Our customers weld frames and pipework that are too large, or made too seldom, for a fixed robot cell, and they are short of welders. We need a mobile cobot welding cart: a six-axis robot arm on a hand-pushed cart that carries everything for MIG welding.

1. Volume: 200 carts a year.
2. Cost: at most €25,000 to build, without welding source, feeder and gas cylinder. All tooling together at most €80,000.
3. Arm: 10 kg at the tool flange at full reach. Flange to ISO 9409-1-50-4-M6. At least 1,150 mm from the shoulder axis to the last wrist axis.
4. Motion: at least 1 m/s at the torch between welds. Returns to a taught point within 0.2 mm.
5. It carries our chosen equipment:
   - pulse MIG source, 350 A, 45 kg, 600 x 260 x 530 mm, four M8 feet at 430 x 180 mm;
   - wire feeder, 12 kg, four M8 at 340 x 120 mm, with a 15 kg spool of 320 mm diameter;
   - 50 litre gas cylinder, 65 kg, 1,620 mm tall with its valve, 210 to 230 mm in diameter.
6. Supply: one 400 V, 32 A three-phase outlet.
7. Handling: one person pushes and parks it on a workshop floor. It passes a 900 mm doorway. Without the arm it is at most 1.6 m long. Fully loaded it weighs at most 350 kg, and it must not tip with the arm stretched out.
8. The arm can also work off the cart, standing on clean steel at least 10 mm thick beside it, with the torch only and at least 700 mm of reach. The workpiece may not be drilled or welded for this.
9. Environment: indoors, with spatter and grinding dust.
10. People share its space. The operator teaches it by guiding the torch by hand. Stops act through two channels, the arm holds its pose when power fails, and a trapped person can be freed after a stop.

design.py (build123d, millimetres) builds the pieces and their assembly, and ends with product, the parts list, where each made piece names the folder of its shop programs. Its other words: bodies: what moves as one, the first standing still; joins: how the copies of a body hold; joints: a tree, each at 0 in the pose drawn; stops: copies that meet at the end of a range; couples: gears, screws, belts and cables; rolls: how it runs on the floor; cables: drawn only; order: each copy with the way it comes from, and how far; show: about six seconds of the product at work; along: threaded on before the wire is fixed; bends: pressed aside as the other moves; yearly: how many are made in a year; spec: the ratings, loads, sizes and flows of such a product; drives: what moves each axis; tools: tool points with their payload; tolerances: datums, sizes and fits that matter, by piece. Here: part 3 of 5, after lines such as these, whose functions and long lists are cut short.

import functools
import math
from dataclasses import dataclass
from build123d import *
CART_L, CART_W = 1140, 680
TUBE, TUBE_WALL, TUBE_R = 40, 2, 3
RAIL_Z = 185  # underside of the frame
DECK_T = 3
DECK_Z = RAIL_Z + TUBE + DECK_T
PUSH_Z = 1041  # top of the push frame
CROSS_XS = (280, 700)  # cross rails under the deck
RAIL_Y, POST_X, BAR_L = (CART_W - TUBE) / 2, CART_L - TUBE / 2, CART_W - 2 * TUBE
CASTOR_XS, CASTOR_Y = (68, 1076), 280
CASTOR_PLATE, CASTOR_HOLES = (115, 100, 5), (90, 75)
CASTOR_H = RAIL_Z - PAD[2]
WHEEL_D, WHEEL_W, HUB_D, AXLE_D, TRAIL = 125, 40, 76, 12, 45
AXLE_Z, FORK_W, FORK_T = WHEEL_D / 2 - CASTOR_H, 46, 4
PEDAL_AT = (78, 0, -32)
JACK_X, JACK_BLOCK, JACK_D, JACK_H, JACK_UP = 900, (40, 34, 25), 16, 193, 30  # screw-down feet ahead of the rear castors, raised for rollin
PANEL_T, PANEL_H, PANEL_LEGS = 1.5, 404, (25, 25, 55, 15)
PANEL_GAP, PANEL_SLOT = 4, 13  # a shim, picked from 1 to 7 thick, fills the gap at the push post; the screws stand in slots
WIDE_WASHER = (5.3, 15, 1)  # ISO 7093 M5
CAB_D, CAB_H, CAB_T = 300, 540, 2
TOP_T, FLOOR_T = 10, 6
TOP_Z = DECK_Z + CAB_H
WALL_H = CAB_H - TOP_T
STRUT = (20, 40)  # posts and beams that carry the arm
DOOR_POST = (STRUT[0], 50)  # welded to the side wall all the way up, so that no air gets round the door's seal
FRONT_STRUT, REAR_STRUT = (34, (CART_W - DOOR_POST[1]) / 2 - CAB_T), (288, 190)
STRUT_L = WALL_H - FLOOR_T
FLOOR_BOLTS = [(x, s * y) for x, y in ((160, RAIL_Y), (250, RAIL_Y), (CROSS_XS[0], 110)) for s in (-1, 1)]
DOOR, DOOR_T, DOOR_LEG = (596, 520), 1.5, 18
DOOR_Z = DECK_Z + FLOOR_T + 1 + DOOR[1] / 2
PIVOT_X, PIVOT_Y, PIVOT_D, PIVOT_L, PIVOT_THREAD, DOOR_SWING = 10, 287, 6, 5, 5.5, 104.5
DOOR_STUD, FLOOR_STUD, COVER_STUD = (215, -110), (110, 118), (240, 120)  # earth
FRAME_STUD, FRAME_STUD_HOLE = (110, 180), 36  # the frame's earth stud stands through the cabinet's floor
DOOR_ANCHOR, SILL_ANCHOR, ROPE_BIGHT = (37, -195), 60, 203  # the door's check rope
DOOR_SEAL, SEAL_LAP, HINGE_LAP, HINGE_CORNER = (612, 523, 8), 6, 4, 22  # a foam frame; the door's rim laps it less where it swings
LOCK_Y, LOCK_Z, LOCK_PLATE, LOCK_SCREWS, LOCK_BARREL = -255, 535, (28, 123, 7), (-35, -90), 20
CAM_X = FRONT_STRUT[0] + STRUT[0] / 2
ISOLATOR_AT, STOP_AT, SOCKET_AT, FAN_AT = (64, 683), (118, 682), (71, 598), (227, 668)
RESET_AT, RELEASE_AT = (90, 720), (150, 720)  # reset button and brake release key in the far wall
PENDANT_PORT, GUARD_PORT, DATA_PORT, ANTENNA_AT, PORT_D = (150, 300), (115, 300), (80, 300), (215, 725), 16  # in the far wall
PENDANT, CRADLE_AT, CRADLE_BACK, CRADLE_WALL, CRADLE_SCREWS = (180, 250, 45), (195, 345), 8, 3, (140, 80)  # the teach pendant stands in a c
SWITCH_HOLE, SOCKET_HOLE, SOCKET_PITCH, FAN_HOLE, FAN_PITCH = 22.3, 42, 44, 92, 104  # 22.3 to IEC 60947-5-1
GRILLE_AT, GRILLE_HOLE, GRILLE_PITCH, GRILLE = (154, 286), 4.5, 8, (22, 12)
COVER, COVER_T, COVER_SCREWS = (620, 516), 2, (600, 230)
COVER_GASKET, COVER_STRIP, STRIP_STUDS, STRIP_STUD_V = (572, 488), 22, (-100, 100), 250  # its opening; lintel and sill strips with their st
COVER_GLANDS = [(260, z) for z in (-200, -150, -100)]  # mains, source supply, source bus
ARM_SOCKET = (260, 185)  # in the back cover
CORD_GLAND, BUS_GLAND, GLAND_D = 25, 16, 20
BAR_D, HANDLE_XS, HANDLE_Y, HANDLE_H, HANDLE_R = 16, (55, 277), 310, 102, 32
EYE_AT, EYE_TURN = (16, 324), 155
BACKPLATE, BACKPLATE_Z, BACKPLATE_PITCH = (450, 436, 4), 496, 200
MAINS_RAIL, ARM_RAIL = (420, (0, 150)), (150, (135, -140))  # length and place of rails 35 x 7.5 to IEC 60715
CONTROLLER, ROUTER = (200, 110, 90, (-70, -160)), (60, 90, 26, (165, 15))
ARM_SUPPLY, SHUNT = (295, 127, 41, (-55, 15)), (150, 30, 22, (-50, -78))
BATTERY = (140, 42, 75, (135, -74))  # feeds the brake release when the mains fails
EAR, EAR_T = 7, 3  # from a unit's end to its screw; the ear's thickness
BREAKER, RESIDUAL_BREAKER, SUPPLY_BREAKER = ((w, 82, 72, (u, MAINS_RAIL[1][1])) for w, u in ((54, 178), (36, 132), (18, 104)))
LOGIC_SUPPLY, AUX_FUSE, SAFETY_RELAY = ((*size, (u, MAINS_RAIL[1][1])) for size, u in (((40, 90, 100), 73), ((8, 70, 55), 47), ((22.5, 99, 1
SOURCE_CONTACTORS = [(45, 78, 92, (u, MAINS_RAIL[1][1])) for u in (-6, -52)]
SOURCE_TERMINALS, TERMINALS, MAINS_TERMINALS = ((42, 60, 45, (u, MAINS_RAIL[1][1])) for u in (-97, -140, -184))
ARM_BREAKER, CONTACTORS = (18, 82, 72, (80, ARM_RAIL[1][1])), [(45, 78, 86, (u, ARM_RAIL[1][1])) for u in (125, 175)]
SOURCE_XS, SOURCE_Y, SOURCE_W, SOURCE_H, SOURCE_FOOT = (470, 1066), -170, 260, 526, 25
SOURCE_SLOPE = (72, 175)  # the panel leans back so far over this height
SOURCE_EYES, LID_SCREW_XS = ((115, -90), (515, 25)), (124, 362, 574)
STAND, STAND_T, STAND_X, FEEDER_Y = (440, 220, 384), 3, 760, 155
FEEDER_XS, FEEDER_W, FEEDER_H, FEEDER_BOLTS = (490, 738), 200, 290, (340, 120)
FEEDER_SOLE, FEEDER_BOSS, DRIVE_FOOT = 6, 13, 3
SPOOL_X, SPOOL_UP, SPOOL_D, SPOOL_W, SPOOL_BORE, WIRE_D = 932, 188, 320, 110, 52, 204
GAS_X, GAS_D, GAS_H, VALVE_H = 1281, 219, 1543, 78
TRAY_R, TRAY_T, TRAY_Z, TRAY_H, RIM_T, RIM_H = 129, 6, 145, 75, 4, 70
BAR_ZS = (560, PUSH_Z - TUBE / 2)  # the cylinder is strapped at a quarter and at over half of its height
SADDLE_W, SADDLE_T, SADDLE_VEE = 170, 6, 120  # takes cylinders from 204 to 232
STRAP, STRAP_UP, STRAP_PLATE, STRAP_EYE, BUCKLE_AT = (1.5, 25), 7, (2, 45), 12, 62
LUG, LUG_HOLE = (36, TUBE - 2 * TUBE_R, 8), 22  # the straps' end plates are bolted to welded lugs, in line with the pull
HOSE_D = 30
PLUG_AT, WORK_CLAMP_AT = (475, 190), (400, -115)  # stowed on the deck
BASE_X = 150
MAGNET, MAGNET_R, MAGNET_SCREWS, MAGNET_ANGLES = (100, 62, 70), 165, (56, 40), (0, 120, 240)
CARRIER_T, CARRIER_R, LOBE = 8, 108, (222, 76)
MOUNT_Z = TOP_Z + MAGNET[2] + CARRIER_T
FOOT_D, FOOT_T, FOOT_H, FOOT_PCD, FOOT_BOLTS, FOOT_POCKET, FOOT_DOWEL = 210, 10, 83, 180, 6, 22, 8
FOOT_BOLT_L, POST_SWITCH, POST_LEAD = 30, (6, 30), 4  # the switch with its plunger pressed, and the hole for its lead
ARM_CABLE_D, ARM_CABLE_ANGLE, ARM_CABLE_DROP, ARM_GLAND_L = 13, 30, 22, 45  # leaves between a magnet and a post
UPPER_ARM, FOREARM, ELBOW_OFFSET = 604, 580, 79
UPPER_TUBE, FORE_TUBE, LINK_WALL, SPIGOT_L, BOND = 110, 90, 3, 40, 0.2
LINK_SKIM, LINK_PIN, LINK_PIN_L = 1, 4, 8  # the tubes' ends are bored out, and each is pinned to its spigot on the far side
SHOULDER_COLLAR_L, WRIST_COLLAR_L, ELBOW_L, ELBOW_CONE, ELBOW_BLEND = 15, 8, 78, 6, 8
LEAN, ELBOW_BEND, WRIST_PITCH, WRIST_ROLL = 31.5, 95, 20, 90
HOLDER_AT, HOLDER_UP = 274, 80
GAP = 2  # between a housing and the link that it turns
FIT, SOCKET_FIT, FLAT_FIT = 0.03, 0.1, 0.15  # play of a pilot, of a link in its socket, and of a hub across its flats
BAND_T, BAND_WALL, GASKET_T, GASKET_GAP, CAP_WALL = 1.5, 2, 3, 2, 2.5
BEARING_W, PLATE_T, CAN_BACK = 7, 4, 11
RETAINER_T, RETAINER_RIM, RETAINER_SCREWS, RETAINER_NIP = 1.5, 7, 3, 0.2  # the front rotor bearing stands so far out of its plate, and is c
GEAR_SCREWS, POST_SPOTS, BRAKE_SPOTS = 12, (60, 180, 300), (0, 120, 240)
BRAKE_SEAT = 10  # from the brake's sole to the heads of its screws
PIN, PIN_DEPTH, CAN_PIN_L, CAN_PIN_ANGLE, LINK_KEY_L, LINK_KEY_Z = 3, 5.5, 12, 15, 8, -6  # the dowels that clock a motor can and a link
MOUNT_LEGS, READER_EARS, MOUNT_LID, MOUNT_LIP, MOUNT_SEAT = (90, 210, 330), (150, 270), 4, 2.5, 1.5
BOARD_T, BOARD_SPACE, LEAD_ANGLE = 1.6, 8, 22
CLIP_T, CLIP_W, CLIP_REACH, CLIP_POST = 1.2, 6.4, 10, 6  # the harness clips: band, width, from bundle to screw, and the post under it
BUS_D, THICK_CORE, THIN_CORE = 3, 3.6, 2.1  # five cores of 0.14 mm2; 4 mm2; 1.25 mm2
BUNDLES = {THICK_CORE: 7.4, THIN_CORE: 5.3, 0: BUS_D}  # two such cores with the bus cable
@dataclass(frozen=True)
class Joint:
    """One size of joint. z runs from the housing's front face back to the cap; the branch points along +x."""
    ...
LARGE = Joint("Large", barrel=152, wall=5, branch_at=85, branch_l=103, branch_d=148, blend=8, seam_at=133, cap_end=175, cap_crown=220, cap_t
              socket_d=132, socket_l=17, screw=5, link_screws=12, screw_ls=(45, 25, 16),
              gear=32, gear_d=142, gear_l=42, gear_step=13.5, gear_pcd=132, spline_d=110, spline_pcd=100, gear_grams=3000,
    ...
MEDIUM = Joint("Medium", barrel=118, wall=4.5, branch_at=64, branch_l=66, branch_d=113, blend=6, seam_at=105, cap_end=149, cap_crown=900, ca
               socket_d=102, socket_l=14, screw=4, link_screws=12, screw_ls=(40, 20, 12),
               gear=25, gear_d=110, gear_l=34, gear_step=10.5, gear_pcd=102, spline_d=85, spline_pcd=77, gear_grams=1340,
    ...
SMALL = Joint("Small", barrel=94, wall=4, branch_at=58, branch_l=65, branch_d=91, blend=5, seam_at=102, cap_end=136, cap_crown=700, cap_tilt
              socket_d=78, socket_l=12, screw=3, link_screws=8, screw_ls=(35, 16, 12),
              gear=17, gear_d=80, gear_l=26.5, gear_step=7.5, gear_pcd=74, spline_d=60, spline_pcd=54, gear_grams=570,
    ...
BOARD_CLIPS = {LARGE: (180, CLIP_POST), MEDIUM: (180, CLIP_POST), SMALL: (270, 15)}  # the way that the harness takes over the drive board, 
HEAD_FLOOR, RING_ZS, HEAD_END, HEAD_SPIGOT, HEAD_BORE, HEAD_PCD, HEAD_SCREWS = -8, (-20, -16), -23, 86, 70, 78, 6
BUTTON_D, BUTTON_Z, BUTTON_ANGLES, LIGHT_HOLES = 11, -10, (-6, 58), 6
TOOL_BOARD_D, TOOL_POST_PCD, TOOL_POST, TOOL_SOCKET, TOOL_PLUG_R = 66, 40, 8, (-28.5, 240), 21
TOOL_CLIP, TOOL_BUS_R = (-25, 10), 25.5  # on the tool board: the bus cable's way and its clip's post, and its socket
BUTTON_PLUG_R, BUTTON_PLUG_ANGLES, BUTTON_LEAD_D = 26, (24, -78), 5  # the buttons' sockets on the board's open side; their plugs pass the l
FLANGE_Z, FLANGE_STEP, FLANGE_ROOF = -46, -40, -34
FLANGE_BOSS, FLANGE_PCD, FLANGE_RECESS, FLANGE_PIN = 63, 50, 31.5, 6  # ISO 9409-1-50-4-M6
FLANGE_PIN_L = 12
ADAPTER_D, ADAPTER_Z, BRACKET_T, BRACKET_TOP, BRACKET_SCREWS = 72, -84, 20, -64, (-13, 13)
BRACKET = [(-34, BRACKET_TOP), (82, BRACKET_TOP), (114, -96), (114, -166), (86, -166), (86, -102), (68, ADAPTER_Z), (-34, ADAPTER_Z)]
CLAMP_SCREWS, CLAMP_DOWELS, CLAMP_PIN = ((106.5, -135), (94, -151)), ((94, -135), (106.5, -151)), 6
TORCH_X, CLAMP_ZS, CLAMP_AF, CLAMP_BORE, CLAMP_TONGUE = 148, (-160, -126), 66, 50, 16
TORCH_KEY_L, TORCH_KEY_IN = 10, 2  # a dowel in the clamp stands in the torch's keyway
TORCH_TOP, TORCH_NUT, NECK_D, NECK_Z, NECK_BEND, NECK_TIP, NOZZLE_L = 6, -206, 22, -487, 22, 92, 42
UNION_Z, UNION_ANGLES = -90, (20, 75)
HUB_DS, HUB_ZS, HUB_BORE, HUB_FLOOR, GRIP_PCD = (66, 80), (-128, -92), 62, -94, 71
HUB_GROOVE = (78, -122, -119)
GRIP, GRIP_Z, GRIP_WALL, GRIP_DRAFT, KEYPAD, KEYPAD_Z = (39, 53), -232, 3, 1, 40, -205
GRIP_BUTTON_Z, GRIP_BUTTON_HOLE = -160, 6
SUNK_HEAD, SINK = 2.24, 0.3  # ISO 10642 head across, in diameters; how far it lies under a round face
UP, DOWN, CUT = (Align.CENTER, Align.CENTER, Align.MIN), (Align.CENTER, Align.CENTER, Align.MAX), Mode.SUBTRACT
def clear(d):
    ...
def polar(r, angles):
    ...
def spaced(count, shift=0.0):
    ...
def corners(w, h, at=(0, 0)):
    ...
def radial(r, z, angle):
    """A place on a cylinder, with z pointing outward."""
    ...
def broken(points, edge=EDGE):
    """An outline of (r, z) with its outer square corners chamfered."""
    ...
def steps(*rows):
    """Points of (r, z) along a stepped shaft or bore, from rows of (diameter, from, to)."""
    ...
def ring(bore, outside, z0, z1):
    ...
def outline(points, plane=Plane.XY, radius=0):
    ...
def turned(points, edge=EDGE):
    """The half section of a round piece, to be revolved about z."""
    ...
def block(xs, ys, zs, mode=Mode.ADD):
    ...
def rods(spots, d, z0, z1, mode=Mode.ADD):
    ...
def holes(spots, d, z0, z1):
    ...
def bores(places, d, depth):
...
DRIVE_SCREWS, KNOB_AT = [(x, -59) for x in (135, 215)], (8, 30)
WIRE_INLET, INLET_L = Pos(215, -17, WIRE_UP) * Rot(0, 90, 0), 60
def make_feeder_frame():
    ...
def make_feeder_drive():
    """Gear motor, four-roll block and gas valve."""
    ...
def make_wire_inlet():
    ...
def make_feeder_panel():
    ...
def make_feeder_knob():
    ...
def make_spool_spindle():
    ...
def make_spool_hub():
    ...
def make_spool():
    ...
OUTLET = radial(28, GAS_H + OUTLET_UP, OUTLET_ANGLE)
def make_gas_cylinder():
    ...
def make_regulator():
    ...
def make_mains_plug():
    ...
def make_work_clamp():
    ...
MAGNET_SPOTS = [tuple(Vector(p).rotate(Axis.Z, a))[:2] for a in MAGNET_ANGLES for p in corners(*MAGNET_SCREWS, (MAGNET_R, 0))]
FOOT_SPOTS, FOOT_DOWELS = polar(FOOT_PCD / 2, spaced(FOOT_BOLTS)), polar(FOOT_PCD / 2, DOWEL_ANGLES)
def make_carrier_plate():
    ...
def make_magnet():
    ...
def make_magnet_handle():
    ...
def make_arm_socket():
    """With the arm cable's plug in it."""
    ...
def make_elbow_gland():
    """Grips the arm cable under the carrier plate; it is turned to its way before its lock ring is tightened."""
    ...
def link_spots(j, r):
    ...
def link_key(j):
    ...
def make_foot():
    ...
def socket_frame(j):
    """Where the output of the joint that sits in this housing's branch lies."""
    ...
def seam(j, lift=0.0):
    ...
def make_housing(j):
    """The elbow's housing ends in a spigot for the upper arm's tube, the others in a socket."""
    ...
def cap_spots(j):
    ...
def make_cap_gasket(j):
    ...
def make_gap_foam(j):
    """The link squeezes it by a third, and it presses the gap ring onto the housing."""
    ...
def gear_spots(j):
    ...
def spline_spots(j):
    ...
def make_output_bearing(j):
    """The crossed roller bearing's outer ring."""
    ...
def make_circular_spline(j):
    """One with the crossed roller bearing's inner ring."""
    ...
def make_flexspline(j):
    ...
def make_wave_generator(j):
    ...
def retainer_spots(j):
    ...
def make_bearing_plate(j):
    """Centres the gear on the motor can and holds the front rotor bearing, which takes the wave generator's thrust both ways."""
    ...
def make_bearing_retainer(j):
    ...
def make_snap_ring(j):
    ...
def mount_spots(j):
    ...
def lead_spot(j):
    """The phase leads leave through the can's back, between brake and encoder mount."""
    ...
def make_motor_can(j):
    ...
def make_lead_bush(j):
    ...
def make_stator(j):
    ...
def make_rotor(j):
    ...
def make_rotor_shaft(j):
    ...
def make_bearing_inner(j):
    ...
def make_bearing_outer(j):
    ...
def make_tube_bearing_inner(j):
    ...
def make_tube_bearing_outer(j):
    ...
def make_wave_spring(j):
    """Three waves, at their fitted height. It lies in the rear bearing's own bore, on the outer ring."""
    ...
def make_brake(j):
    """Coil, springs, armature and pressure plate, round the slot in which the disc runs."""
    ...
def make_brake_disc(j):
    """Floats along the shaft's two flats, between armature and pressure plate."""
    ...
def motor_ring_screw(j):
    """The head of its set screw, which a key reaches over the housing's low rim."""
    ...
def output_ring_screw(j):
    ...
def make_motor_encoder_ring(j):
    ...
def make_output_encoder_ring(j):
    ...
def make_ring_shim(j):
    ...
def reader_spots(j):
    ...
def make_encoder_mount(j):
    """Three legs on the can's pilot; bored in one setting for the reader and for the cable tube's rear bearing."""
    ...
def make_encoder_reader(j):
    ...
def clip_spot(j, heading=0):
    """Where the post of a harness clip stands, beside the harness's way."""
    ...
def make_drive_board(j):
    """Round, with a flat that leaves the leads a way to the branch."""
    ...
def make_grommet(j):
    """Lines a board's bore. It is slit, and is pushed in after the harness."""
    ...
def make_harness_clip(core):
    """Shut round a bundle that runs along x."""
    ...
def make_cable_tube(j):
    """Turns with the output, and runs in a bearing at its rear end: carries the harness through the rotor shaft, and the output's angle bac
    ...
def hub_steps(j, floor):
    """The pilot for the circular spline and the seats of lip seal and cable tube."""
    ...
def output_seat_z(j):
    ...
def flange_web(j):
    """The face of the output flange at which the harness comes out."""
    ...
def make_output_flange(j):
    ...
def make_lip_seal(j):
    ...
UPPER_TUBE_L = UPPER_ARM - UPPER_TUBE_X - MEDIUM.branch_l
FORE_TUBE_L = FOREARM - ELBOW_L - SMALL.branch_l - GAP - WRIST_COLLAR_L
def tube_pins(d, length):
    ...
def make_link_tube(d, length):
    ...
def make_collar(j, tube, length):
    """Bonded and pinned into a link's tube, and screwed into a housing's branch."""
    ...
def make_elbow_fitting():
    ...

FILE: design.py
def make_hose_holder():
    with BuildPart() as holder:
        revolve(turned(ring(FORE_TUBE, FORE_TUBE + 2, -10, 10), 0), Axis.Z)
        block((FORE_TUBE / 2 + 0.5, HOLDER_UP - HOSE_D / 2 - 2), (-12, 12), (-12, 12))
        block((-FORE_TUBE / 2 - 9, -FORE_TUBE / 2 - 0.5), (-12, 12), (-8, 8))  # worm drive
        rods([(HOLDER_UP, 0)], HOSE_D + 8, -10, 10)
        holes([(HOLDER_UP, 0)], HOSE_D + 2, -12, 12)
    return holder.part


# Tool head

HEAD_SPOTS, TOOL_POSTS = polar(HEAD_PCD / 2, spaced(HEAD_SCREWS, 0.5)), polar(TOOL_POST_PCD / 2, POST_SPOTS)
FLANGE_SPOTS, FLANGE_DOWEL = polar(FLANGE_PCD / 2, spaced(4, 0.5)), (FLANGE_PCD / 2, 0)
BUTTON_SPOTS = [radial(SMALL.barrel / 2, BUTTON_Z, a) for a in BUTTON_ANGLES]
LIGHT_SPOTS = [radial(HEAD_SPIGOT / 2, sum(RING_ZS) / 2, a) for a in spaced(LIGHT_HOLES)]
BUTTON_LEADS = [spot * Pos(1.5, 0, 0) for spot in BUTTON_SPOTS]
TOOL_BOARD_HOLES = TOOL_POSTS + clip_spot(SMALL, TOOL_CLIP[0])
BUTTON_DEPTH = 3
BUTTON_SEAT = steps((0, 1), (BUTTON_D, 1, -BUTTON_DEPTH), (0, -BUTTON_DEPTH - 0.3 * BUTTON_D))


def tool_head_section():
    j = SMALL
    return broken(steps((j.socket_d - FIT, GAP, -GAP), (j.barrel, -GAP, RING_ZS[1]), (HEAD_SPIGOT - FIT, RING_ZS[1], HEAD_END), (HEAD_BORE, HEAD_END, HEAD_FLOOR)) + hub_steps(j, HEAD_FLOOR))


def make_tool_head():
    with BuildPart() as head:
        revolve(turned(tool_head_section(), 0), Axis.Z)
        holes(spline_spots(SMALL), clear(3), HEAD_FLOOR, 0)
        holes(TOOL_POSTS, 3, HEAD_FLOOR, 0)
        blind([Pos(x, y, HEAD_END) * Rot(180, 0, 0) for x, y in HEAD_SPOTS], tap_section(4, 9))
        blind(BUTTON_SPOTS, BUTTON_SEAT)
        bores(BUTTON_LEADS, BUTTON_LEAD_D, 14)
        bores(LIGHT_SPOTS, 3, 10)
    return head.part


LIGHT_RING = ring(HEAD_SPIGOT + 0.1, SMALL.barrel, RING_ZS[0] + 0.1, RING_ZS[1])


def make_light_ring():
    with BuildPart() as light:
        revolve(turned(LIGHT_RING, 0), Axis.Z)
    return light.part


def make_button():
    with BuildPart() as button:
        revolve(turned(steps((0, -BUTTON_DEPTH), (BUTTON_D - 0.1, -BUTTON_DEPTH, 0.2), (7, 0.8), (0, 0.8)), 0), Axis.Z)
    return button.part


def make_tool_board():
    with BuildPart() as board:
        with BuildSketch():
            Circle(TOOL_BOARD_D / 2)
            Circle(SMALL.board_bore / 2, mode=CUT)
            with Locations(*TOOL_BOARD_HOLES):
                Circle(1.6, mode=CUT)
        extrude(amount=BOARD_T)
    return board.part


def tool_flange_section():
    d = SMALL.barrel
    return broken(steps((0, FLANGE_STEP), (FLANGE_RECESS, FLANGE_STEP, FLANGE_Z), (FLANGE_BOSS, FLANGE_Z, FLANGE_STEP), (d - 6, FLANGE_STEP), (d, FLANGE_STEP + 3, RING_ZS[0]),
                        (HEAD_SPIGOT, RING_ZS[0], HEAD_END), (HEAD_BORE - 2, HEAD_END, FLANGE_ROOF), (0, FLANGE_ROOF)))


def make_tool_flange():
    with BuildPart() as flange:
        revolve(turned(tool_flange_section(), 0), Axis.Z)
        holes(FLANGE_SPOTS, 6, FLANGE_Z, FLANGE_ROOF)
        blind([Pos(*FLANGE_DOWEL, FLANGE_Z) * Rot(180, 0, 0)], pin_section(FLANGE_PIN, 7))
        holes(HEAD_SPOTS, clear(4), FLANGE_STEP, HEAD_END)
        holes(HEAD_SPOTS, 7.5, FLANGE_STEP, FLANGE_STEP + 4.5)
        bores([radial(SMALL.barrel / 2, *TOOL_SOCKET)], 8, 15)
    return flange.part


def make_tool_socket():
    with BuildPart() as socket:
        revolve(turned(steps((0, -10), (8, -10, 0), (11, 0, 14), (0, 14)), 0.3), Axis.Z)
    return socket.part


# Torch mount and handle

ADAPTER = broken(steps((0, ADAPTER_Z), (ADAPTER_D, ADAPTER_Z, FLANGE_Z), (FLANGE_RECESS - FIT, FLANGE_Z, FLANGE_Z + 5), (0, FLANGE_Z + 5)))


def make_torch_adapter():
    with BuildPart() as adapter:
        revolve(turned(ADAPTER, 0), Axis.Z)
        block((-ADAPTER_D, ADAPTER_D), (-BRACKET_T / 2 - 0.1, BRACKET_T / 2 + 0.1), (ADAPTER_Z, BRACKET_TOP), CUT)
        holes(FLANGE_SPOTS, clear(6), ADAPTER_Z, FLANGE_Z)
        blind([Pos(*FLANGE_DOWEL, FLANGE_Z)], steps((0, 1), (FLANGE_PIN, 1, -FLANGE_PIN_L / 2), (0, -FLANGE_PIN_L / 2 - 0.29 * FLANGE_PIN)))
        blind([Pos(x, 0, BRACKET_TOP) * Rot(180, 0, 0) for x in BRACKET_SCREWS], tap_section(6, 11))
    return adapter.part


def make_torch_bracket():
    with BuildPart() as bracket:
        extrude(outline(BRACKET, Plane.XZ), BRACKET_T / 2, both=True)
        fillet(bracket.edges().filter_by(Axis.Y).filter_by(lambda e: 60 < e.center().X and e.center().Z > -110), 12)
        holes([(x, 0) for x in BRACKET_SCREWS], clear(6), ADAPTER_Z, BRACKET_TOP)
        holes([(x, 0) for x in BRACKET_SCREWS], 10.5, ADAPTER_Z, ADAPTER_Z + 9)
        for spots, d, depth in ((CLAMP_SCREWS, clear(6), BRACKET_T), (CLAMP_SCREWS, 10.5, 7), (CLAMP_DOWELS, CLAMP_PIN, BRACKET_T)):
            bores([Pos(x, BRACKET_T / 2, z) * Rot(-90, 0, 0) for x, z in spots], d, depth)
    return bracket.part


def clamp_outline():
    a, b, y = CLAMP_AF / 2, CLAMP_AF / 2 - 14, -BRACKET_T / 2
    return [(TORCH_X + u, v) for u, v in ((-a, y), (-a, b), (-b, a), (b, a), (a, b), (a, -b), (b, -a), (-b, -a))] + [(TORCH_X - b - a - y + CLAMP_TONGUE, y - CLAMP_TONGUE), (BRACKET[4][0], y - CLAMP_TONGUE), (BRACKET[4][0], y)]


TORCH_KEY = radial(CLAMP_AF / 2, sum(CLAMP_ZS) / 2, -90)


def make_torch_clamp():
    with BuildPart() as clamp:
        extrude(outline(clamp_outline(), Plane.XY.offset(CLAMP_ZS[0])), CLAMP_ZS[1] - CLAMP_ZS[0], dir=(0, 0, 1))
        fillet(clamp.edges().filter_by(Axis.Z).sort_by_distance((*clamp_outline()[-3], 0))[0], 8)
        holes([(TORCH_X, 0)], CLAMP_BORE, *CLAMP_ZS)
        bores([Pos(TORCH_X, CLAMP_AF / 2, sum(CLAMP_ZS) / 2) * Rot(-90, 0, 0)], 8, 10)
        bores([Pos(TORCH_X, 0, 0) * TORCH_KEY], CLAMP_PIN, TORCH_KEY_L)
        for spots, d in ((CLAMP_SCREWS, 6), (CLAMP_DOWELS, CLAMP_PIN)):
            bores([Pos(x, 0, z) * Rot(-90, 0, 0) for x, z in spots], d, CLAMP_AF)
    return clamp.part


def make_torch_body():
    with BuildPart() as body:
        revolve(turned(steps((0, TORCH_TOP), (34, TORCH_TOP, -8), (47, -22, -108), (54, -112, CLAMP_ZS[1]), (CLAMP_BORE - 0.06, CLAMP_ZS[1], CLAMP_ZS[0] + 1), (42, CLAMP_ZS[0] + 1, TORCH_NUT + 12),
                             (NECK_D + 0.05, TORCH_NUT + 12, TORCH_NUT + 40), (0, TORCH_NUT + 40))), Axis.Z)
        block((15, 33), (-9, 9), (-85, -45))  # wire brake
        block((-CLAMP_PIN / 2 - 0.01, CLAMP_PIN / 2 + 0.01), (-CLAMP_BORE, TORCH_KEY_IN + 0.5 - CLAMP_BORE / 2), (CLAMP_ZS[0], CLAMP_ZS[1] - 8), CUT)  # keyway
        for angle in UNION_ANGLES:  # gas and blow-out unions
            with Locations(radial(20, UNION_Z, angle)):
                Cylinder(6, 22, align=UP)
    return body.part


def make_torch_nut():
    with BuildPart() as nut:
        revolve(turned(steps((56, CLAMP_ZS[0], TORCH_NUT + 8), (46, TORCH_NUT), (NECK_D + 0.2, TORCH_NUT, TORCH_NUT + 11), (42, TORCH_NUT + 11, CLAMP_ZS[0]))), Axis.Z)
        with Locations((0, 0, TORCH_NUT)), PolarLocations(31, 8):
            Cylinder(5, 28, align=UP, mode=CUT)
    return nut.part


TIP = Pos(0, 0, NECK_Z) * Rot(0, NECK_BEND, 0) * Pos(0, 0, -NECK_TIP)

def make_torch_neck():
    """Outer tube, insulator and contact tip."""
    with BuildPart() as neck:
        with BuildLine():
            FilletPolyline((0, 0, TORCH_NUT + 40), (0, 0, NECK_Z), (TIP * Pos(0, 0, NOZZLE_L - 10)).position, radius=40)
        with BuildSketch(Plane.XY.offset(TORCH_NUT + 40)):
            Circle(NECK_D / 2)
        sweep()
        revolve(TIP * turned(steps((0, 1), (5, 1), (8, 6, NOZZLE_L - 9), (NECK_D - 2, NOZZLE_L - 9, NOZZLE_L + 0.5), (27, NOZZLE_L + 0.5, NECK_TIP - 14), (NECK_D - 2, NECK_TIP - 9), (0, NECK_TIP - 9)), 0), Axis(TIP))
    return neck.part


def make_gas_nozzle():
    with BuildPart() as nozzle:
        revolve(turned(steps((19, 0), (26, NOZZLE_L - 14, NOZZLE_L), (NECK_D, NOZZLE_L, NOZZLE_L - 14), (16, 0)), 0), Axis.Z)
    return nozzle.part


HANDLE_HUB = broken(steps((HUB_DS[0], ADAPTER_Z, HUB_ZS[1]), (HUB_DS[1], HUB_ZS[1], HUB_ZS[0]), (HUB_BORE, HUB_ZS[0], HUB_FLOOR), (20, HUB_FLOOR, ADAPTER_Z)), 1)
GRIP_SPOTS, HUB_LEAD = polar(GRIP_PCD / 2, spaced(4)), radial(HUB_DS[1] / 2, sum(HUB_ZS) / 2, TOOL_SOCKET[1])


def make_handle_hub():
    with BuildPart() as hub:
        revolve(turned(HANDLE_HUB, 0), Axis.Z)
        revolve(turned(ring(HUB_GROOVE[0], 2 * HUB_DS[1], *HUB_GROOVE[1:]), 0), Axis.Z, mode=CUT)
        holes(FLANGE_SPOTS, clear(6), HUB_FLOOR, ADAPTER_Z)
        blind([Pos(x, y, HUB_ZS[0]) * Rot(180, 0, 0) for x, y in GRIP_SPOTS], tap_section(3, 8))
        bores([HUB_LEAD], 5, 12)
    return hub.part


GRIP_FLANGE = HUB_DS[1] - 2


def on_grip(side, z):
    """A place on the grip's drafted front (0) or near (1) face."""
    return Rot(0, 0, 90 * side) * Pos(GRIP[side] / 2, 0, GRIP_Z) * Rot(0, GRIP_DRAFT, 0) * radial(0, z - GRIP_Z, 0)


KEYPAD_AT, GRIP_BUTTONS = on_grip(0, KEYPAD_Z), [on_grip(side, GRIP_BUTTON_Z) for side in (0, 1)]


def grip_stem(inset):
    with BuildSketch(Plane.XY.offset(GRIP_Z + inset)) as section:
        Rectangle(GRIP[0] - 2 * inset, GRIP[1] - 2 * inset)
        chamfer(section.vertices(), 6 - 0.6 * inset)
    return extrude(section.sketch, HUB_ZS[0] - GRIP_Z - 9, taper=-GRIP_DRAFT, mode=Mode.PRIVATE)


def grip_room():
    top = HUB_ZS[0]
    with BuildPart() as room:
        revolve(turned(steps((0, top), (66, top), (58, top - 7), (0, top - 7)), 0), Axis.Z)
        add(grip_stem(GRIP_WALL))
    return room.part


def make_handle_grip(drilled=True):
    top = HUB_ZS[0]
    with BuildPart() as grip:
        revolve(turned(steps((0, top), (GRIP_FLANGE, top), (GRIP_FLANGE - 0.2, top - 4), (60, top - 10), (0, top - 10)), 0), Axis.Z)
        add(grip_stem(0))
        chamfer(grip.edges().group_by(Axis.Z)[0], 1.5)
        add(grip_room(), mode=CUT)
        holes(GRIP_SPOTS, clear(3), top - 4, top)
        with Locations(*[(x, y, top - 4) for x, y in GRIP_SPOTS]):
            Cone(3.4, 3.1, 6, align=DOWN, mode=CUT)
        if drilled:
            bores([KEYPAD_AT], 6, GRIP_WALL + 1)
            bores(GRIP_BUTTONS, GRIP_BUTTON_HOLE, GRIP_WALL + 1)
    return grip.part


def make_grip_button():
    with BuildPart() as button:
        revolve(turned(steps((0, -6), (GRIP_BUTTON_HOLE - 0.1, -6, 0), (9, 0, 1.2), (6, 1.2, 0.8), (5, 0.8, 2), (0, 2)), 0.3), Axis.Z)
    return button.part


def make_keypad():
    with BuildPart() as keypad:
        with BuildSketch():
            RectangleRounded(KEYPAD + 4, KEYPAD, 4)
        extrude(amount=1)
        with Locations((-5, 0)), GridLocations(15, 12, 2, 3):
            Cylinder(4, 2, align=UP)
    return keypad.part


# Places

@dataclass(frozen=True)
class Drive:
    """One axis of the arm: the places of its housing and its output, and the bodies that they belong to."""

    name: str
    size: Joint
    index: int  # among the joints of its size
    case: Location
    out: Location
    case_body: str
    out_body: str


FLIP = Rot(180, 0, 0)
FOOT = Pos(BASE_X, 0, MOUNT_Z)
J1_OUT = FOOT * Pos(0, 0, FOOT_H + GAP)
J1_CASE = J1_OUT * Rot(0, 0, -90)
J2_OUT = J1_CASE * socket_frame(LARGE)
J2_CASE = J2_OUT * Rot(0, 0, -LEAN)
J3_CASE = J2_CASE * Pos(UPPER_ARM, 0, LARGE.branch_at - MEDIUM.branch_at) * Rot(0, 0, 180)
J3_OUT = J3_CASE * Rot(0, 0, ELBOW_BEND - 180)
J4_CASE = J3_OUT * Pos(FOREARM, 0, SMALL.branch_at - ELBOW_OFFSET) * Rot(0, 180, 0)
J4_OUT = J4_CASE * Rot(0, 0, -WRIST_PITCH)
J5_CASE = J4_OUT * socket_frame(SMALL).inverse()
J5_OUT = J5_CASE * Rot(0, 0, WRIST_ROLL)
J6_CASE = J5_OUT * socket_frame(SMALL).inverse()
TOOL = J6_CASE * Rot(0, 0, 180)
AXES = [Drive("base", LARGE, 0, J1_CASE, J1_OUT, "shoulder link", "cart"), Drive("shoulder", LARGE, 1, J2_CASE, J2_OUT, "upper arm", "shoulder link"),
        Drive("elbow", MEDIUM, 0, J3_CASE, J3_OUT, "upper arm", "forearm"), Drive("wrist 1", SMALL, 0, J4_CASE, J4_OUT, "forearm", "wrist link 1"),
        Drive("wrist 2", SMALL, 1, J5_CASE, J5_OUT, "wrist link 1", "wrist link 2"), Drive("wrist 3", SMALL, 2, J6_CASE, TOOL, "wrist link 2", "tool")]
SHOULDER_COLLAR, WRIST_COLLAR = J2_CASE * socket_frame(LARGE), J4_CASE * socket_frame(SMALL)
SOCKETS = {LARGE: [J1_OUT, J2_OUT, SHOULDER_COLLAR], MEDIUM: [J3_OUT], SMALL: [J4_OUT, J5_OUT, WRIST_COLLAR]}
FOREARM_AXIS = J3_OUT * Pos(0, 0, -ELBOW_OFFSET) * Rot(0, 90, 0)
UPPER_TUBE_AT, FORE_TUBE_AT = SHOULDER_COLLAR * Pos(0, 0, SHOULDER_COLLAR_L), FOREARM_AXIS * Pos(0, 0, ELBOW_L)
LINK_PINS = [UPPER_TUBE_AT * spot for spot in tube_pins(UPPER_TUBE, UPPER_TUBE_L)] + [FORE_TUBE_AT * spot for spot in tube_pins(FORE_TUBE, FORE_TUBE_L)]
LINK_KEYS = [socket * link_key(j) for j, sockets in SOCKETS.items() for socket in sockets]
HOLDER = FOREARM_AXIS * Pos(0, 0, HOLDER_AT) * Rot(0, 0, -90)
TORCH = TOOL * Pos(TORCH_X, 0, 0)
TOOL_BOARD = TOOL * Pos(0, 0, HEAD_FLOOR - TOOL_POST) * FLIP


@dataclass(eq=False)
class Anchor:
    """A clip on a post, at one end of a joint's twisting length. The harness comes up the z axis of frame, and leaves along its x."""

    frame: Location
    size: Joint
    post: int
    core: float
    body: str

    def __post_init__(self):
        self.foot = self.frame * Pos(*clip_spot(self.size)[0])
        self.height = self.post + CLIP_T + BUNDLES[self.core] / 2


SHAFT_CORES = dict(zip(AXES, (THICK_CORE, THICK_CORE, THIN_CORE, THIN_CORE, THIN_CORE, 0)))
BOARD_ANCHORS = {axis: Anchor(axis.case * Pos(0, 0, axis.size.top_z) * Rot(0, 0, BOARD_CLIPS[axis.size][0]), axis.size, BOARD_CLIPS[axis.size][1], core, axis.case_body) for axis, core in SHAFT_CORES.items()}
# Under the base joint the cable gland holds the harness
OUTPUT_ANCHORS = {axis: Anchor(axis.out * flange_web(axis.size), axis.size, CLIP_POST, SHAFT_CORES[axis], axis.out_body) for axis in AXES[1:-1]}
OUTPUT_ANCHORS[AXES[-1]] = TOOL_ANCHOR = Anchor(TOOL_BOARD * Pos(0, 0, BOARD_T) * Rot(0, 0, TOOL_CLIP[0]), SMALL, TOOL_CLIP[1], 0, "tool")
ANCHORS = [*BOARD_ANCHORS.values(), *OUTPUT_ANCHORS.values()]

NEAR_WALL = Plane((CAB_D / 2, -CART_W / 2, WALL_Z), (-1, 0, 0), (0, 1, 0)).location
FAR_WALL = Plane((CAB_D / 2, CART_W / 2, WALL_Z), (1, 0, 0), (0, -1, 0)).location
DOOR_AT = Plane((0, 0, DOOR_Z), (0, 1, 0), (1, 0, 0)).location
LOCK = DOOR_AT * Pos(*LOCK_SPOT)
BACK = Plane((CAB_D, 0, WALL_Z), (0, 1, 0), (1, 0, 0)).location
COVER_AT = BACK * Pos(0, 0, GASKET_GAP)
STRIPS = [BACK * Rot(0, 0, angle) * Pos(0, (WALL_H - COVER_STRIP) / 2, -CAB_T) for angle in (180, 0)]
BEAM_ZS = (TOP_Z - TOP_T - STRUT[1] / 2, DECK_Z + FLOOR_T + STRUT[1] / 2)
BACKPLATE_AT = Plane((REAR_STRUT[0] - STRUT[0] / 2 - BACKPLATE[2], 0, BACKPLATE_Z), (0, -1, 0), (-1, 0, 0)).location
PANELS = [Plane((PANEL_X, s * CART_W / 2, DECK_Z + PANEL_H / 2), (s, 0, 0), (0, -s, 0)).location for s in (-1, 1)]
FIXED_CASTORS, SWIVEL_CASTORS = ([Pos(x, s * CASTOR_Y, CASTOR_H) for s in (-1, 1)] for x in CASTOR_XS)
WHEELS = [c * Pos(x, 0, AXLE_Z) * Rot(-90, 0, 0) for castors, x in ((FIXED_CASTORS, 0), (SWIVEL_CASTORS, TRAIL)) for c in castors]
MAGNETS = [Pos(BASE_X, 0, TOP_Z) * Rot(0, 0, a) * Pos(MAGNET_R, 0, 0) for a in MAGNET_ANGLES]
SOURCE, FEEDER = Pos(SOURCE_XS[0], SOURCE_Y, DECK_Z), Pos(FEEDER_XS[0], FEEDER_Y, FEEDER_Z)
SOURCE_PANEL = SOURCE * Plane((4, 0, SOURCE_KNEE), (SOURCE_SLOPE[0], 0, SOURCE_SLOPE[1]), (-SOURCE_SLOPE[1], 0, SOURCE_SLOPE[0])).location * Pos(73, 0, 0)
SPOOL = FEEDER * Pos(SPOOL_U, 0, SPOOL_UP) * Rot(90, 0, 0)
FEEDER_PANEL = FEEDER * Plane((142, 0, 251), (104, 0, 70), (-70, 0, 104)).location
GAS = Pos(GAS_X, 0, TRAY_Z + TRAY_T)
REGULATOR = GAS * OUTLET
PLUG, WORK_CLAMP = Pos(*PLUG_AT, DECK_Z + 36) * Rot(90, 0, 0), Pos(*WORK_CLAMP_AT, DECK_Z)
ACROSS = Rot(0, 0, 90)
BARS = [Pos(POST_X, 0, z) * ACROSS for z in BAR_ZS]
STRAPS = [Pos(GAS_X, 0, z + STRAP_UP) for z in BAR_ZS]
LUGS = [Pos(CART_L, y, z) * Rot(90, 0, 0) for z in BAR_ZS for y in (LUG[2] - LUG_Y, LUG_Y)]
STRAP_PLATES = [Pos(CART_L + LUG_HOLE, s * LUG_Y, z + STRAP_UP) * Rot(-s * 90, 0, 0) for z in BAR_ZS for s in (-1, 1)]
ARM_GLAND = FOOT * Pos(0, 0, -CARRIER_T) * Rot(0, 0, ARM_CABLE_ANGLE)


def outside(spot):
    """A place on the near wall's outer face, with z pointing outward."""
    return Pos(spot[0], -CART_W / 2, spot[1]) * Rot(90, 0, 0)


def far_side(spot):
    return Pos(spot[0], CART_W / 2, spot[1]) * Rot(-90, 0, 0)


CRADLE = far_side(CRADLE_AT) * Pos(0, 0, CRADLE_BACK) * Rot(0, 0, 180)


def on_rail(poles, *units):
    return placed([BACKPLATE_AT * Pos(*unit[3]) for unit in units], make_rail_unit(*units[0][:3], poles))


def at(frame, spots, z, turn=Location()):
    return [frame * Pos(x, y, z) * turn for x, y in spots]


def placed(places, piece):
    return [place * piece for place in places]


def cases(j, make, places=lambda j: [Location()]):
    """A piece in each joint of size j, placed from the housing."""
    return placed([axis.case * p for axis in AXES if axis.size is j for p in places(j)], make(j))


def outputs(j, make, places=lambda j: [Location()], count=3):
    """A piece in each joint of size j, placed from the output."""
    return placed([axis.out * p for axis in AXES if axis.size is j and axis.index < count for p in places(j)], make(j))


def fastener(make, size, spots, z, turn=Location()):
    """The maker and the places of a set of like fasteners in a joint."""
    return lambda j: make(*size(j)), lambda j: at(Location(), spots(j), z(j), turn)


def output_screws(j):
    places = [p for axis in AXES if axis.size is j for p in at(axis.out, spline_spots(j), HEAD_FLOOR if axis.out is TOOL else output_seat_z(j), FLIP)]
    return placed(places, make_cap_screw(j.screw, j.screw_ls[1]))


def link_screws(j):
    return placed([socket * spot for socket in SOCKETS[j] for spot in link_spots(j, j.band_d / 2 - SINK)], make_sunk_screw(j.screw, j.screw_ls[2]))


def clip_posts(height):
    return placed([a.foot for a in ANCHORS if a.post == height], make_standoff(3, 5.5, height, 6, 4.5))


def harness_clips(core):
    return placed([a.foot * Pos(0, -CLIP_REACH, a.post) for a in ANCHORS if a.core == core], make_harness_clip(core))


def tube_bearing_place(j):
    return [Pos(0, 0, j.tube_bearing_z)]


def bearing_places(j):
    return [Pos(0, 0, j.gear_l), Pos(0, 0, j.floor_z)]


GEAR_SCREW = fastener(make_cap_screw, lambda j: (j.screw, j.screw_ls[0]), gear_spots, lambda j: j.gear_step, FLIP)
BRAKE_SCREW = fastener(make_cap_screw, lambda j: (3, 16), lambda j: polar(j.brake_pcd / 2, BRAKE_SPOTS), lambda j: j.back_z + BRAKE_SEAT)
MOUNT_SCREW = fastener(make_cap_screw, lambda j: (3, j.mount_screw), mount_spots, lambda j: j.lid_z - MOUNT_SEAT)
READER_SCREW = fastener(make_cap_screw, lambda j: (3, 6), reader_spots, lambda j: j.reader_z, FLIP)
BOARD_POST = fastener(make_standoff, lambda j: (3, 5.5, BOARD_SPACE, 6, 6), cap_spots, lambda j: j.lid_z)
CAP_POST = fastener(make_standoff, lambda j: (3, 5.5, j.cap_post, 6, 7), cap_spots, lambda j: j.top_z)
CAP_SCREW = fastener(make_cap_screw, lambda j: (3, 8), cap_spots, lambda j: j.top_z + j.cap_post + 2)
RETAINER_SCREW = fastener(make_button_screw, lambda j: (3, 8), retainer_spots, lambda j: j.gear_l + BEARING_W + RETAINER_T)
RETAINER = make_bearing_retainer, lambda j: [Pos(0, 0, j.gear_l + BEARING_W)]
LEAD_BUSH = make_lead_bush, lambda j: [lead_spot(j)]
GAP_FOAM = make_gap_foam, lambda j: [Pos(0, 0, -GAP)]
READER = make_encoder_reader, lambda j: [Pos(0, 0, j.reader_z)]
BOARD = make_drive_board, lambda j: [Pos(0, 0, j.board_z)]
GROMMET = make_grommet, BOARD[1]
GASKET = make_cap_gasket, lambda j: [seam(j)]
PANEL_FIXINGS = [panel * spot for panel in PANELS for spot in PANEL_SPOTS]
PANEL_NUTS = [p * Pos(0, 0, -PANEL_T - PANEL_GAP * (p.position.X > SIDE_RAIL_L - TUBE)) for p in PANEL_FIXINGS]
PANEL_SHIMS = [p for p in PANEL_NUTS if p.position.X > SIDE_RAIL_L - TUBE]
RIVET_NUTS = PANEL_NUTS + at(BACK, COVER_SPOTS, 0) + at(BACKPLATE_AT, BACKPLATE_SPOTS, -BACKPLATE[2])
RING_SCREWS = [axis.case * spot(axis.size) for axis in AXES for spot in (motor_ring_screw, output_ring_screw)]
SOCKET_SPOTS = corners(SOCKET_PITCH, SOCKET_PITCH)
EARTH_STUDS = [DOOR_AT * Pos(*DOOR_STUD, DOOR_T), Pos(*FLOOR_STUD, DECK_Z + FLOOR_T), COVER_AT * Pos(*COVER_STUD) * FLIP, Pos(*FRAME_STUD, DECK_Z)]
ROPE_ANCHORS = [DOOR_AT * Pos(*DOOR_ANCHOR, DOOR_T), Plane((FRONT_STRUT[0] + STRUT[0] / 2, SILL_ANCHOR, BEAM_ZS[1] + 8), (0, 1, 0), (1, 0, 0)).location]
PIVOTS = [Pos(PIVOT_X, PIVOT_Y, DECK_Z + FLOOR_T), Pos(PIVOT_X, PIVOT_Y, TOP_Z - TOP_T) * FLIP]
ON_BRACKET = TOOL * Rot(90, 0, 0)

if __name__ == "__main__":
    assembly = Compound(children=[
        Pos(0, 0, DECK_Z - DECK_T) * make_deck(),  # Deck-1
        *placed([Pos(0, -RAIL_Y, RAIL_Z + TUBE / 2), Pos(0, RAIL_Y, RAIL_Z + TUBE / 2) * FLIP], make_side_rail()),  # Side rail
        Pos(TUBE / 2, 0, RAIL_Z + TUBE / 2) * ACROSS * make_front_rail(),  # Front rail-1
        *placed([Pos(x, 0, RAIL_Z + TUBE / 2) * ACROSS for x in (*CROSS_XS, POST_X)], make_cross_rail()),  # Cross rail
        *placed([Pos(POST_X, s * RAIL_Y, RAIL_Z) for s in (-1, 1)], make_push_post()),  # Push post
        BARS[0] * make_cylinder_bar(),  # Cylinder bar-1
        BARS[1] * make_cylinder_bar(),  # Push bar-1
        *placed(LUGS, make_strap_lug()),  # Strap lug
        *placed(at(Location(), FLOOR_BOLTS, RAIL_Z), make_sleeve()),  # Sleeve
        *placed([Pos(POST_X, s * RAIL_Y, PUSH_Z) for s in (-1, 1)], make_tube_plug()),  # Tube plug
        *placed(FIXED_CASTORS + SWIVEL_CASTORS, make_castor_pad()),  # Castor pad
        *placed([Pos(JACK_X, s * RAIL_Y, RAIL_Z - JACK_BLOCK[2]) for s in (-1, 1)], make_jack_block()),  # Jack block
        *placed([Pos(JACK_X, s * RAIL_Y, JACK_UP) for s in (-1, 1)], make_jack_foot()),  # Jack foot
        Pos(GAS_X, 0, TRAY_Z) * make_cylinder_tray(),  # Cylinder tray-1
        GAS * make_tray_rim(),  # Tray rim-1
        *placed([Pos(CART_L, 0, z - SADDLE_T / 2) for z in BAR_ZS], make_cylinder_saddle()),  # Cylinder saddle
        Pos(STAND_X, FEEDER_Y, FEEDER_Z) * FLIP * make_feeder_stand(),  # Feeder stand-1
        *placed(RIVET_NUTS, make_rivet_nut()),  # Rivet nut
        *placed(PANELS, make_side_panel()),  # Side panel
        *placed(PANEL_SHIMS, make_wide_washer(PANEL_GAP)),  # Panel shim
        *placed(PANEL_FIXINGS, make_wide_washer()),  # Panel washer
        *placed([p * Pos(0, 0, WIDE_WASHER[2]) for p in PANEL_FIXINGS], make_cap_screw(5, 20)),  # Panel screw
        *placed(FIXED_CASTORS, make_fixed_fork()),  # Fixed castor fork
        *placed(WHEELS[:2], make_wheel_hub()),  # Fixed castor wheel
        *placed(WHEELS[:2], make_tyre()),  # Fixed castor tyre
        *placed(SWIVEL_CASTORS, make_swivel_plate()),  # Swivel castor plate
        *placed(SWIVEL_CASTORS, make_swivel_fork()),  # Swivel castor fork
        *placed([c * Pos(*PEDAL_AT) for c in SWIVEL_CASTORS], make_brake_pedal()),  # Swivel castor pedal
        *placed(WHEELS[2:], make_wheel_hub()),  # Swivel castor wheel
        *placed(WHEELS[2:], make_tyre()),  # Swivel castor tyre
        *placed([p for c in FIXED_CASTORS + SWIVEL_CASTORS for p in at(c, corners(*CASTOR_HOLES), -CASTOR_PLATE[2], FLIP)], make_cap_screw(8, 16)),  # Castor screw

        Pos(0, 0, DECK_Z) * make_cabinet_floor(),  # Cabinet floor-1
        NEAR_WALL * make_switch_wall(),  # Switch wall-1
        FAR_WALL * make_far_wall(),  # Far wall-1
        *placed([Pos(FRONT_STRUT[0], s * FRONT_STRUT[1], DECK_Z + FLOOR_T) * Rot(0, 0, 180) for s in (-1, 1)], make_strut(STRUT_L, section=DOOR_POST)),  # Door post
        *placed([Pos(REAR_STRUT[0], s * REAR_STRUT[1], DECK_Z + FLOOR_T) for s in (-1, 1)], make_strut(STRUT_L, STRUT_NUTS)),  # Cabinet post
        *placed([Pos(FRONT_STRUT[0], FRONT_BEAM_L / 2, z) * Rot(90, 0, 180) for z in BEAM_ZS], make_strut(FRONT_BEAM_L)),  # Front beam
        Pos(REAR_STRUT[0], REAR_BEAM_L / 2, BEAM_ZS[0]) * Rot(90, 0, 0) * make_strut(REAR_BEAM_L),  # Rear beam-1
        *placed(STRIPS, make_cover_strip()),  # Cover strip
        *placed([p for strip in STRIPS for p in at(strip, STRIP_SPOTS, 0)], make_clinch_stud()),  # Cover stud
        Pos(0, 0, TOP_Z - TOP_T) * make_top_plate(),  # Top plate-1
        *placed(at(Location(), FLOOR_BOLTS, RAIL_Z, FLIP), make_cap_screw(8, 60)),  # Cabinet bolt
        *placed(at(Location(), FLOOR_BOLTS, DECK_Z + FLOOR_T), make_lock_nut(8)),  # Cabinet nut
        *placed([Pos(HANDLE_XS[0], s * HANDLE_Y, TOP_Z) for s in (-1, 1)], make_grab_handle()),  # Grab handle
        *placed(at(Location(), HANDLE_BOLTS, TOP_Z - TOP_T, FLIP), make_cap_screw(8, 20)),  # Handle screw
        *placed(at(Location(), EYES, TOP_Z, Rot(0, 0, EYE_TURN)), make_eye_bolt()),  # Eye bolt
        DOOR_AT * make_door(),  # Door-1
        *placed(PIVOTS, make_door_pivot()),  # Door pivot
        PIVOTS[0] * make_ring(PIVOT_D + 0.2, 12, 0, 1, 0),  # Door washer-1
        DOOR_AT * Pos(0, 0, FRONT_STRUT[0] - STRUT[0] / 2 - DOOR_SEAL[2]) * make_door_seal(),  # Door seal-1
        LOCK * make_lock_housing(),  # Door lock housing-1
        LOCK * make_lock_handle(),  # Door lock handle-1
        LOCK * make_lock_cam(),  # Door lock cam-1
        LOCK * Pos(0, 0, CAM_X + 3) * make_wide_washer(),  # Cam washer-1
        LOCK * Pos(0, 0, CAM_X + 4) * make_cap_screw(5, 8),  # Cam screw-1
        *placed(at(LOCK, [(0, v) for v in LOCK_SCREWS], DOOR_T), make_cap_screw(4, 6)),  # Lock screw
        outside(ISOLATOR_AT) * make_isolator_plate(),  # Isolator plate-1
        outside(ISOLATOR_AT) * make_isolator_knob(),  # Isolator knob-1
        outside(ISOLATOR_AT) * make_contact_block(36, 48, 70),  # Isolator contacts-1
        outside(STOP_AT) * make_stop_bezel(),  # Emergency stop bezel-1
        outside(STOP_AT) * make_stop_head(),  # Emergency stop head-1
        outside(STOP_AT) * make_contact_block(30, 40, 48),  # Emergency stop contacts-1
        far_side(RESET_AT) * make_stop_bezel(),  # Reset bezel-1
        far_side(RESET_AT) * make_reset_button(),  # Reset button-1
        far_side(RESET_AT) * make_contact_block(30, 40, 48),  # Reset contacts-1
        far_side(RELEASE_AT) * make_stop_bezel(),  # Release bezel-1
        far_side(RELEASE_AT) * make_release_key(),  # Release key-1
        far_side(RELEASE_AT) * make_contact_block(30, 40, 48),  # Release contacts-1
        far_side(PENDANT_PORT) * make_port(48),  # Pendant connector-1
        far_side(GUARD_PORT) * make_port(36),  # Safety connector-1
        far_side(DATA_PORT) * make_port(18),  # Data connector-1
        far_side(ANTENNA_AT) * make_antenna(),  # Antenna-1
        *placed([far_side(spot) * Pos(0, 0, -CAB_T - 5) for spot in PORTS], make_gland_nut(PORT_D)),  # Connector nut
        CRADLE * make_pendant_cradle(),  # Pendant cradle-1
        *placed(at(CRADLE, CRADLE_SPOTS, -CRADLE_BACK - CAB_T, FLIP), make_cap_screw(5, 8)),  # Cradle screw
        CRADLE * make_pendant(),  # Teach pendant-1
        CRADLE * Pos(*PENDANT_STOP, PENDANT[2]) * make_pendant_stop(),  # Pendant stop-1
        outside(SOCKET_AT) * make_mains_socket(),  # Mains socket-1
        *placed(at(outside(SOCKET_AT), SOCKET_SPOTS, -CAB_T, FLIP), make_clinch_nut()),  # Clinch nut
        *placed(at(outside(SOCKET_AT), SOCKET_SPOTS, 4), make_cap_screw(3, 8)),  # Socket screw
        outside(FAN_AT) * make_filter_fan(),  # Filter fan-1
        *placed(at(outside(FAN_AT), corners(FAN_PITCH, FAN_PITCH), -CAB_T, FLIP), make_cap_screw(4, 6)),  # Fan screw
        NEAR_WALL * Pos(*on_wall(*GRILLE_AT), CAB_T) * make_filter_mat(),  # Filter mat-1
        BACK * make_cover_gasket(),  # Cover gasket-1
        COVER_AT * make_back_cover(),  # Back cover-1
        *placed(at(COVER_AT, COVER_SPOTS, COVER_T), make_cap_screw(5, 16)),  # Cover screw
        *placed(at(COVER_AT, COVER_STUDS, COVER_T), make_nut(5, 8, 4.7)),  # Cover nut

        COVER_AT * Pos(*ARM_SOCKET, COVER_T) * make_arm_socket(),  # Arm connector-1
        COVER_AT * Pos(*ARM_SOCKET, -5) * make_gland_nut(GLAND_D),  # Arm connector nut-1
        *placed(at(COVER_AT, COVER_GLANDS[:2], COVER_T), make_gland(CORD_GLAND)),  # Cord gland
        *placed(at(COVER_AT, COVER_GLANDS[:2], -5), make_gland_nut(CORD_GLAND)),  # Cord gland nut
        COVER_AT * Pos(*COVER_GLANDS[2], COVER_T) * make_gland(BUS_GLAND),  # Bus gland-1
        COVER_AT * Pos(*COVER_GLANDS[2], -5) * make_gland_nut(BUS_GLAND),  # Bus gland nut-1
        BACKPLATE_AT * make_mounting_plate(),  # Mounting plate-1
        *placed(at(BACKPLATE_AT, BACKPLATE_SPOTS, 0), make_cap_screw(5, 16)),  # Plate screw
        BACKPLATE_AT * Pos(*CONTROLLER[3]) * make_panel_unit(CONTROLLER, 12),  # Robot controller-1
        BACKPLATE_AT * Pos(*ROUTER[3]) * make_panel_unit(ROUTER, 0),  # Router-1
        BACKPLATE_AT * Pos(*ARM_SUPPLY[3]) * make_panel_unit(ARM_SUPPLY, 16),  # Arm supply-1
        BACKPLATE_AT * Pos(*SHUNT[3]) * make_panel_unit(SHUNT, 10),  # Shunt regulator-1
        BACKPLATE_AT * Pos(*BATTERY[3]) * make_panel_unit(BATTERY, 0),  # Release battery-1
        BACKPLATE_AT * Pos(*MAINS_RAIL[1]) * make_din_rail(MAINS_RAIL[0]),  # DIN rail-1
        BACKPLATE_AT * Pos(*ARM_RAIL[1]) * make_din_rail(ARM_RAIL[0]),  # Short DIN rail-1
        *placed(at(BACKPLATE_AT, UNIT_TAPS, EAR_T) + at(BACKPLATE_AT, DIN_TAPS, 1), make_cap_screw(4, 6)),  # Unit screw
        BACKPLATE_AT * Pos(*EARTH_TAP) * make_stud(4, 5),  # Earth stud-1
        *placed(EARTH_STUDS, make_stud(4)),  # Welded earth stud
        *placed(ROPE_ANCHORS, make_stud(6)),  # Rope anchor
        *on_rail(3, BREAKER),  # Circuit breaker
        *on_rail(2, RESIDUAL_BREAKER),  # Residual current breaker
        *on_rail(2, SUPPLY_BREAKER),  # Supply breaker
        *on_rail(1, ARM_BREAKER),  # Arm breaker
        *on_rail(4, LOGIC_SUPPLY),  # Logic supply
        *on_rail(1, AUX_FUSE),  # Fuse terminal
        *on_rail(3, SAFETY_RELAY),  # Safety relay
        *on_rail(3, *CONTACTORS),  # Contactor
        *on_rail(5, *SOURCE_CONTACTORS),  # Source contactor
        *on_rail(5, SOURCE_TERMINALS, TERMINALS, MAINS_TERMINALS),  # Terminal row

        SOURCE * make_source_case(),  # Welding source case-1
        SOURCE * make_source_trim(),  # Welding source lid-1
        SOURCE_PANEL * make_source_panel(),  # Welding source panel-1
        *placed([SOURCE * spot for spot in LID_SCREWS], make_cap_screw(5, 8)),  # Welding source screw
        *placed(at(SOURCE, SOURCE_EYES, SOURCE_H, Rot(0, 0, EYE_TURN)), make_eye_bolt()),  # Eye bolt
        *placed(at(Location(), SOURCE_BOLTS, DECK_Z - DECK_T, FLIP) + at(FEEDER, FEEDER_SPOTS, -STAND_T, FLIP), make_cap_screw(8, 16)),  # Equipment screw
        FEEDER * make_feeder_frame(),  # Wire feeder frame-1
        FEEDER * make_feeder_drive(),  # Wire feeder drive-1
        FEEDER * WIRE_INLET * make_wire_inlet(),  # Wire feeder inlet-1
        *placed(at(FEEDER, DRIVE_SCREWS, FEEDER_SOLE + DRIVE_FOOT), make_cap_screw(5, 8)),  # Feeder screw
        FEEDER_PANEL * make_feeder_panel(),  # Wire feeder panel-1
        FEEDER_PANEL * Pos(*KNOB_AT, 2) * make_feeder_knob(),  # Wire feeder knob-1
        SPOOL * make_spool_spindle(),  # Spool spindle-1
        SPOOL * make_spool_hub(),  # Spool hub-1
        SPOOL * make_ring(48, 76, SPOOL_W / 2, SPOOL_W / 2 + 10, 1),  # Spool nut-1
        SPOOL * make_spool(),  # Spool-1
        SPOOL * make_ring(110, WIRE_D, 4 - SPOOL_W / 2, SPOOL_W / 2 - 4),  # Welding wire-1
        PLUG * make_mains_plug(),  # Mains plug-1
        WORK_CLAMP * make_work_clamp(),  # Work clamp-1
        GAS * make_gas_cylinder(),  # Gas cylinder-1
        REGULATOR * make_regulator(),  # Gas regulator-1
        *placed(STRAPS, make_cylinder_strap()),  # Cylinder strap
        *placed(STRAP_PLATES, make_strap_plate()),  # Strap plate
        *placed([strap * Pos(-BUCKLE_AT, GAS_D / 2, 0) for strap in STRAPS], make_strap_buckle()),  # Strap buckle
        *placed([plate * Pos(0, 0, STRAP_PLATE[0]) for plate in STRAP_PLATES], make_cap_screw(8, 12)),  # Strap bolt

        *placed(at(Location(), BASE_POSTS, TOP_Z), make_base_post()),  # Base post
        *placed(at(Location(), BASE_POSTS, TOP_Z + POST_SWITCH_Z), make_post_switch()),  # Post switch
        FOOT * Pos(0, 0, -CARRIER_T) * make_carrier_plate(),  # Carrier plate-1
        *placed(MAGNETS, make_magnet()),  # Switch magnet
        *placed(MAGNETS, make_magnet_handle()),  # Magnet handle
        *placed(at(FOOT, MAGNET_SPOTS, 0), make_cap_screw(6, 16)),  # Magnet screw
        ARM_GLAND * make_elbow_gland(),  # Cable gland-1
        *placed(at(FOOT, FOOT_DOWELS, -CARRIER_T), make_ring(0, FOOT_DOWEL, 0, 16)),  # Foot dowel
        FOOT * make_foot(),  # Foot-1
        *placed(at(FOOT, FOOT_SPOTS, FOOT_T), make_cap_screw(10, FOOT_BOLT_L)),  # Foot bolt
        *placed(at(FOOT, FOOT_SPOTS[::2], -CARRIER_T, FLIP), make_lock_nut(10)),  # Foot nut
        SHOULDER_COLLAR * make_collar(LARGE, UPPER_TUBE, SHOULDER_COLLAR_L),  # Shoulder collar-1
        UPPER_TUBE_AT * make_link_tube(UPPER_TUBE, UPPER_TUBE_L),  # Upper arm tube-1
        J3_OUT * make_elbow_fitting(),  # Elbow fitting-1
        FORE_TUBE_AT * make_link_tube(FORE_TUBE, FORE_TUBE_L),  # Forearm tube-1
        WRIST_COLLAR * make_collar(SMALL, FORE_TUBE, WRIST_COLLAR_L),  # Wrist collar-1
        *placed([p * Pos(0, 0, -LINK_PIN_L) for p in LINK_PINS], make_ring(0, LINK_PIN, 0, LINK_PIN_L)),  # Tube dowel
        *placed([p * Pos(0, 0, -PIN_DEPTH) for p in LINK_KEYS], make_ring(0, PIN, 0, LINK_KEY_L)),  # Link dowel
        HOLDER * make_hose_holder(),  # Hose holder-1

        *cases(LARGE, make_housing),  # Large housing
        *cases(LARGE, make_motor_can),  # Large motor can
        *cases(LARGE, *LEAD_BUSH),  # Large lead bush
        *cases(LARGE, make_stator),  # Large stator
        *cases(LARGE, make_wave_spring),  # Large wave spring
        *cases(LARGE, make_rotor_shaft),  # Large rotor shaft
        *cases(LARGE, make_rotor),  # Large rotor
        *cases(LARGE, make_bearing_inner, bearing_places),  # Large bearing inner ring
        *cases(LARGE, make_bearing_outer, bearing_places),  # Large bearing outer ring
        *cases(LARGE, make_bearing_plate),  # Large bearing plate
        *cases(LARGE, *RETAINER),  # Large bearing retainer
        *cases(LARGE, *RETAINER_SCREW),  # Large retainer screw
        *cases(LARGE, make_snap_ring),  # Large snap ring
        *cases(LARGE, make_wave_generator),  # Large wave generator
        *cases(LARGE, make_flexspline),  # Large flexspline
        *cases(LARGE, make_output_bearing),  # Large crossed roller ring
        *outputs(LARGE, make_circular_spline),  # Large circular spline
        *cases(LARGE, *GEAR_SCREW),  # Large gear screw
        *outputs(LARGE, make_output_flange),  # Large output flange
        *cases(LARGE, make_cable_tube),  # Large cable tube
        *outputs(LARGE, make_lip_seal),  # Large lip seal
        *output_screws(LARGE),  # Large output screw
        *cases(LARGE, make_brake),  # Large brake
        *cases(LARGE, make_brake_disc),  # Large brake disc
        *cases(LARGE, *BRAKE_SCREW),  # Large brake screw
        *cases(LARGE, make_motor_encoder_ring),  # Large motor encoder ring
        *cases(LARGE, make_ring_shim),  # Large ring shim
        *cases(LARGE, make_output_encoder_ring),  # Large output encoder ring
        *cases(LARGE, make_tube_bearing_inner, tube_bearing_place),  # Large tube bearing inner ring
        *cases(LARGE, make_tube_bearing_outer, tube_bearing_place),  # Large tube bearing outer ring
        *cases(LARGE, make_encoder_mount),  # Large encoder mount
        *cases(LARGE, *MOUNT_SCREW),  # Large mount screw
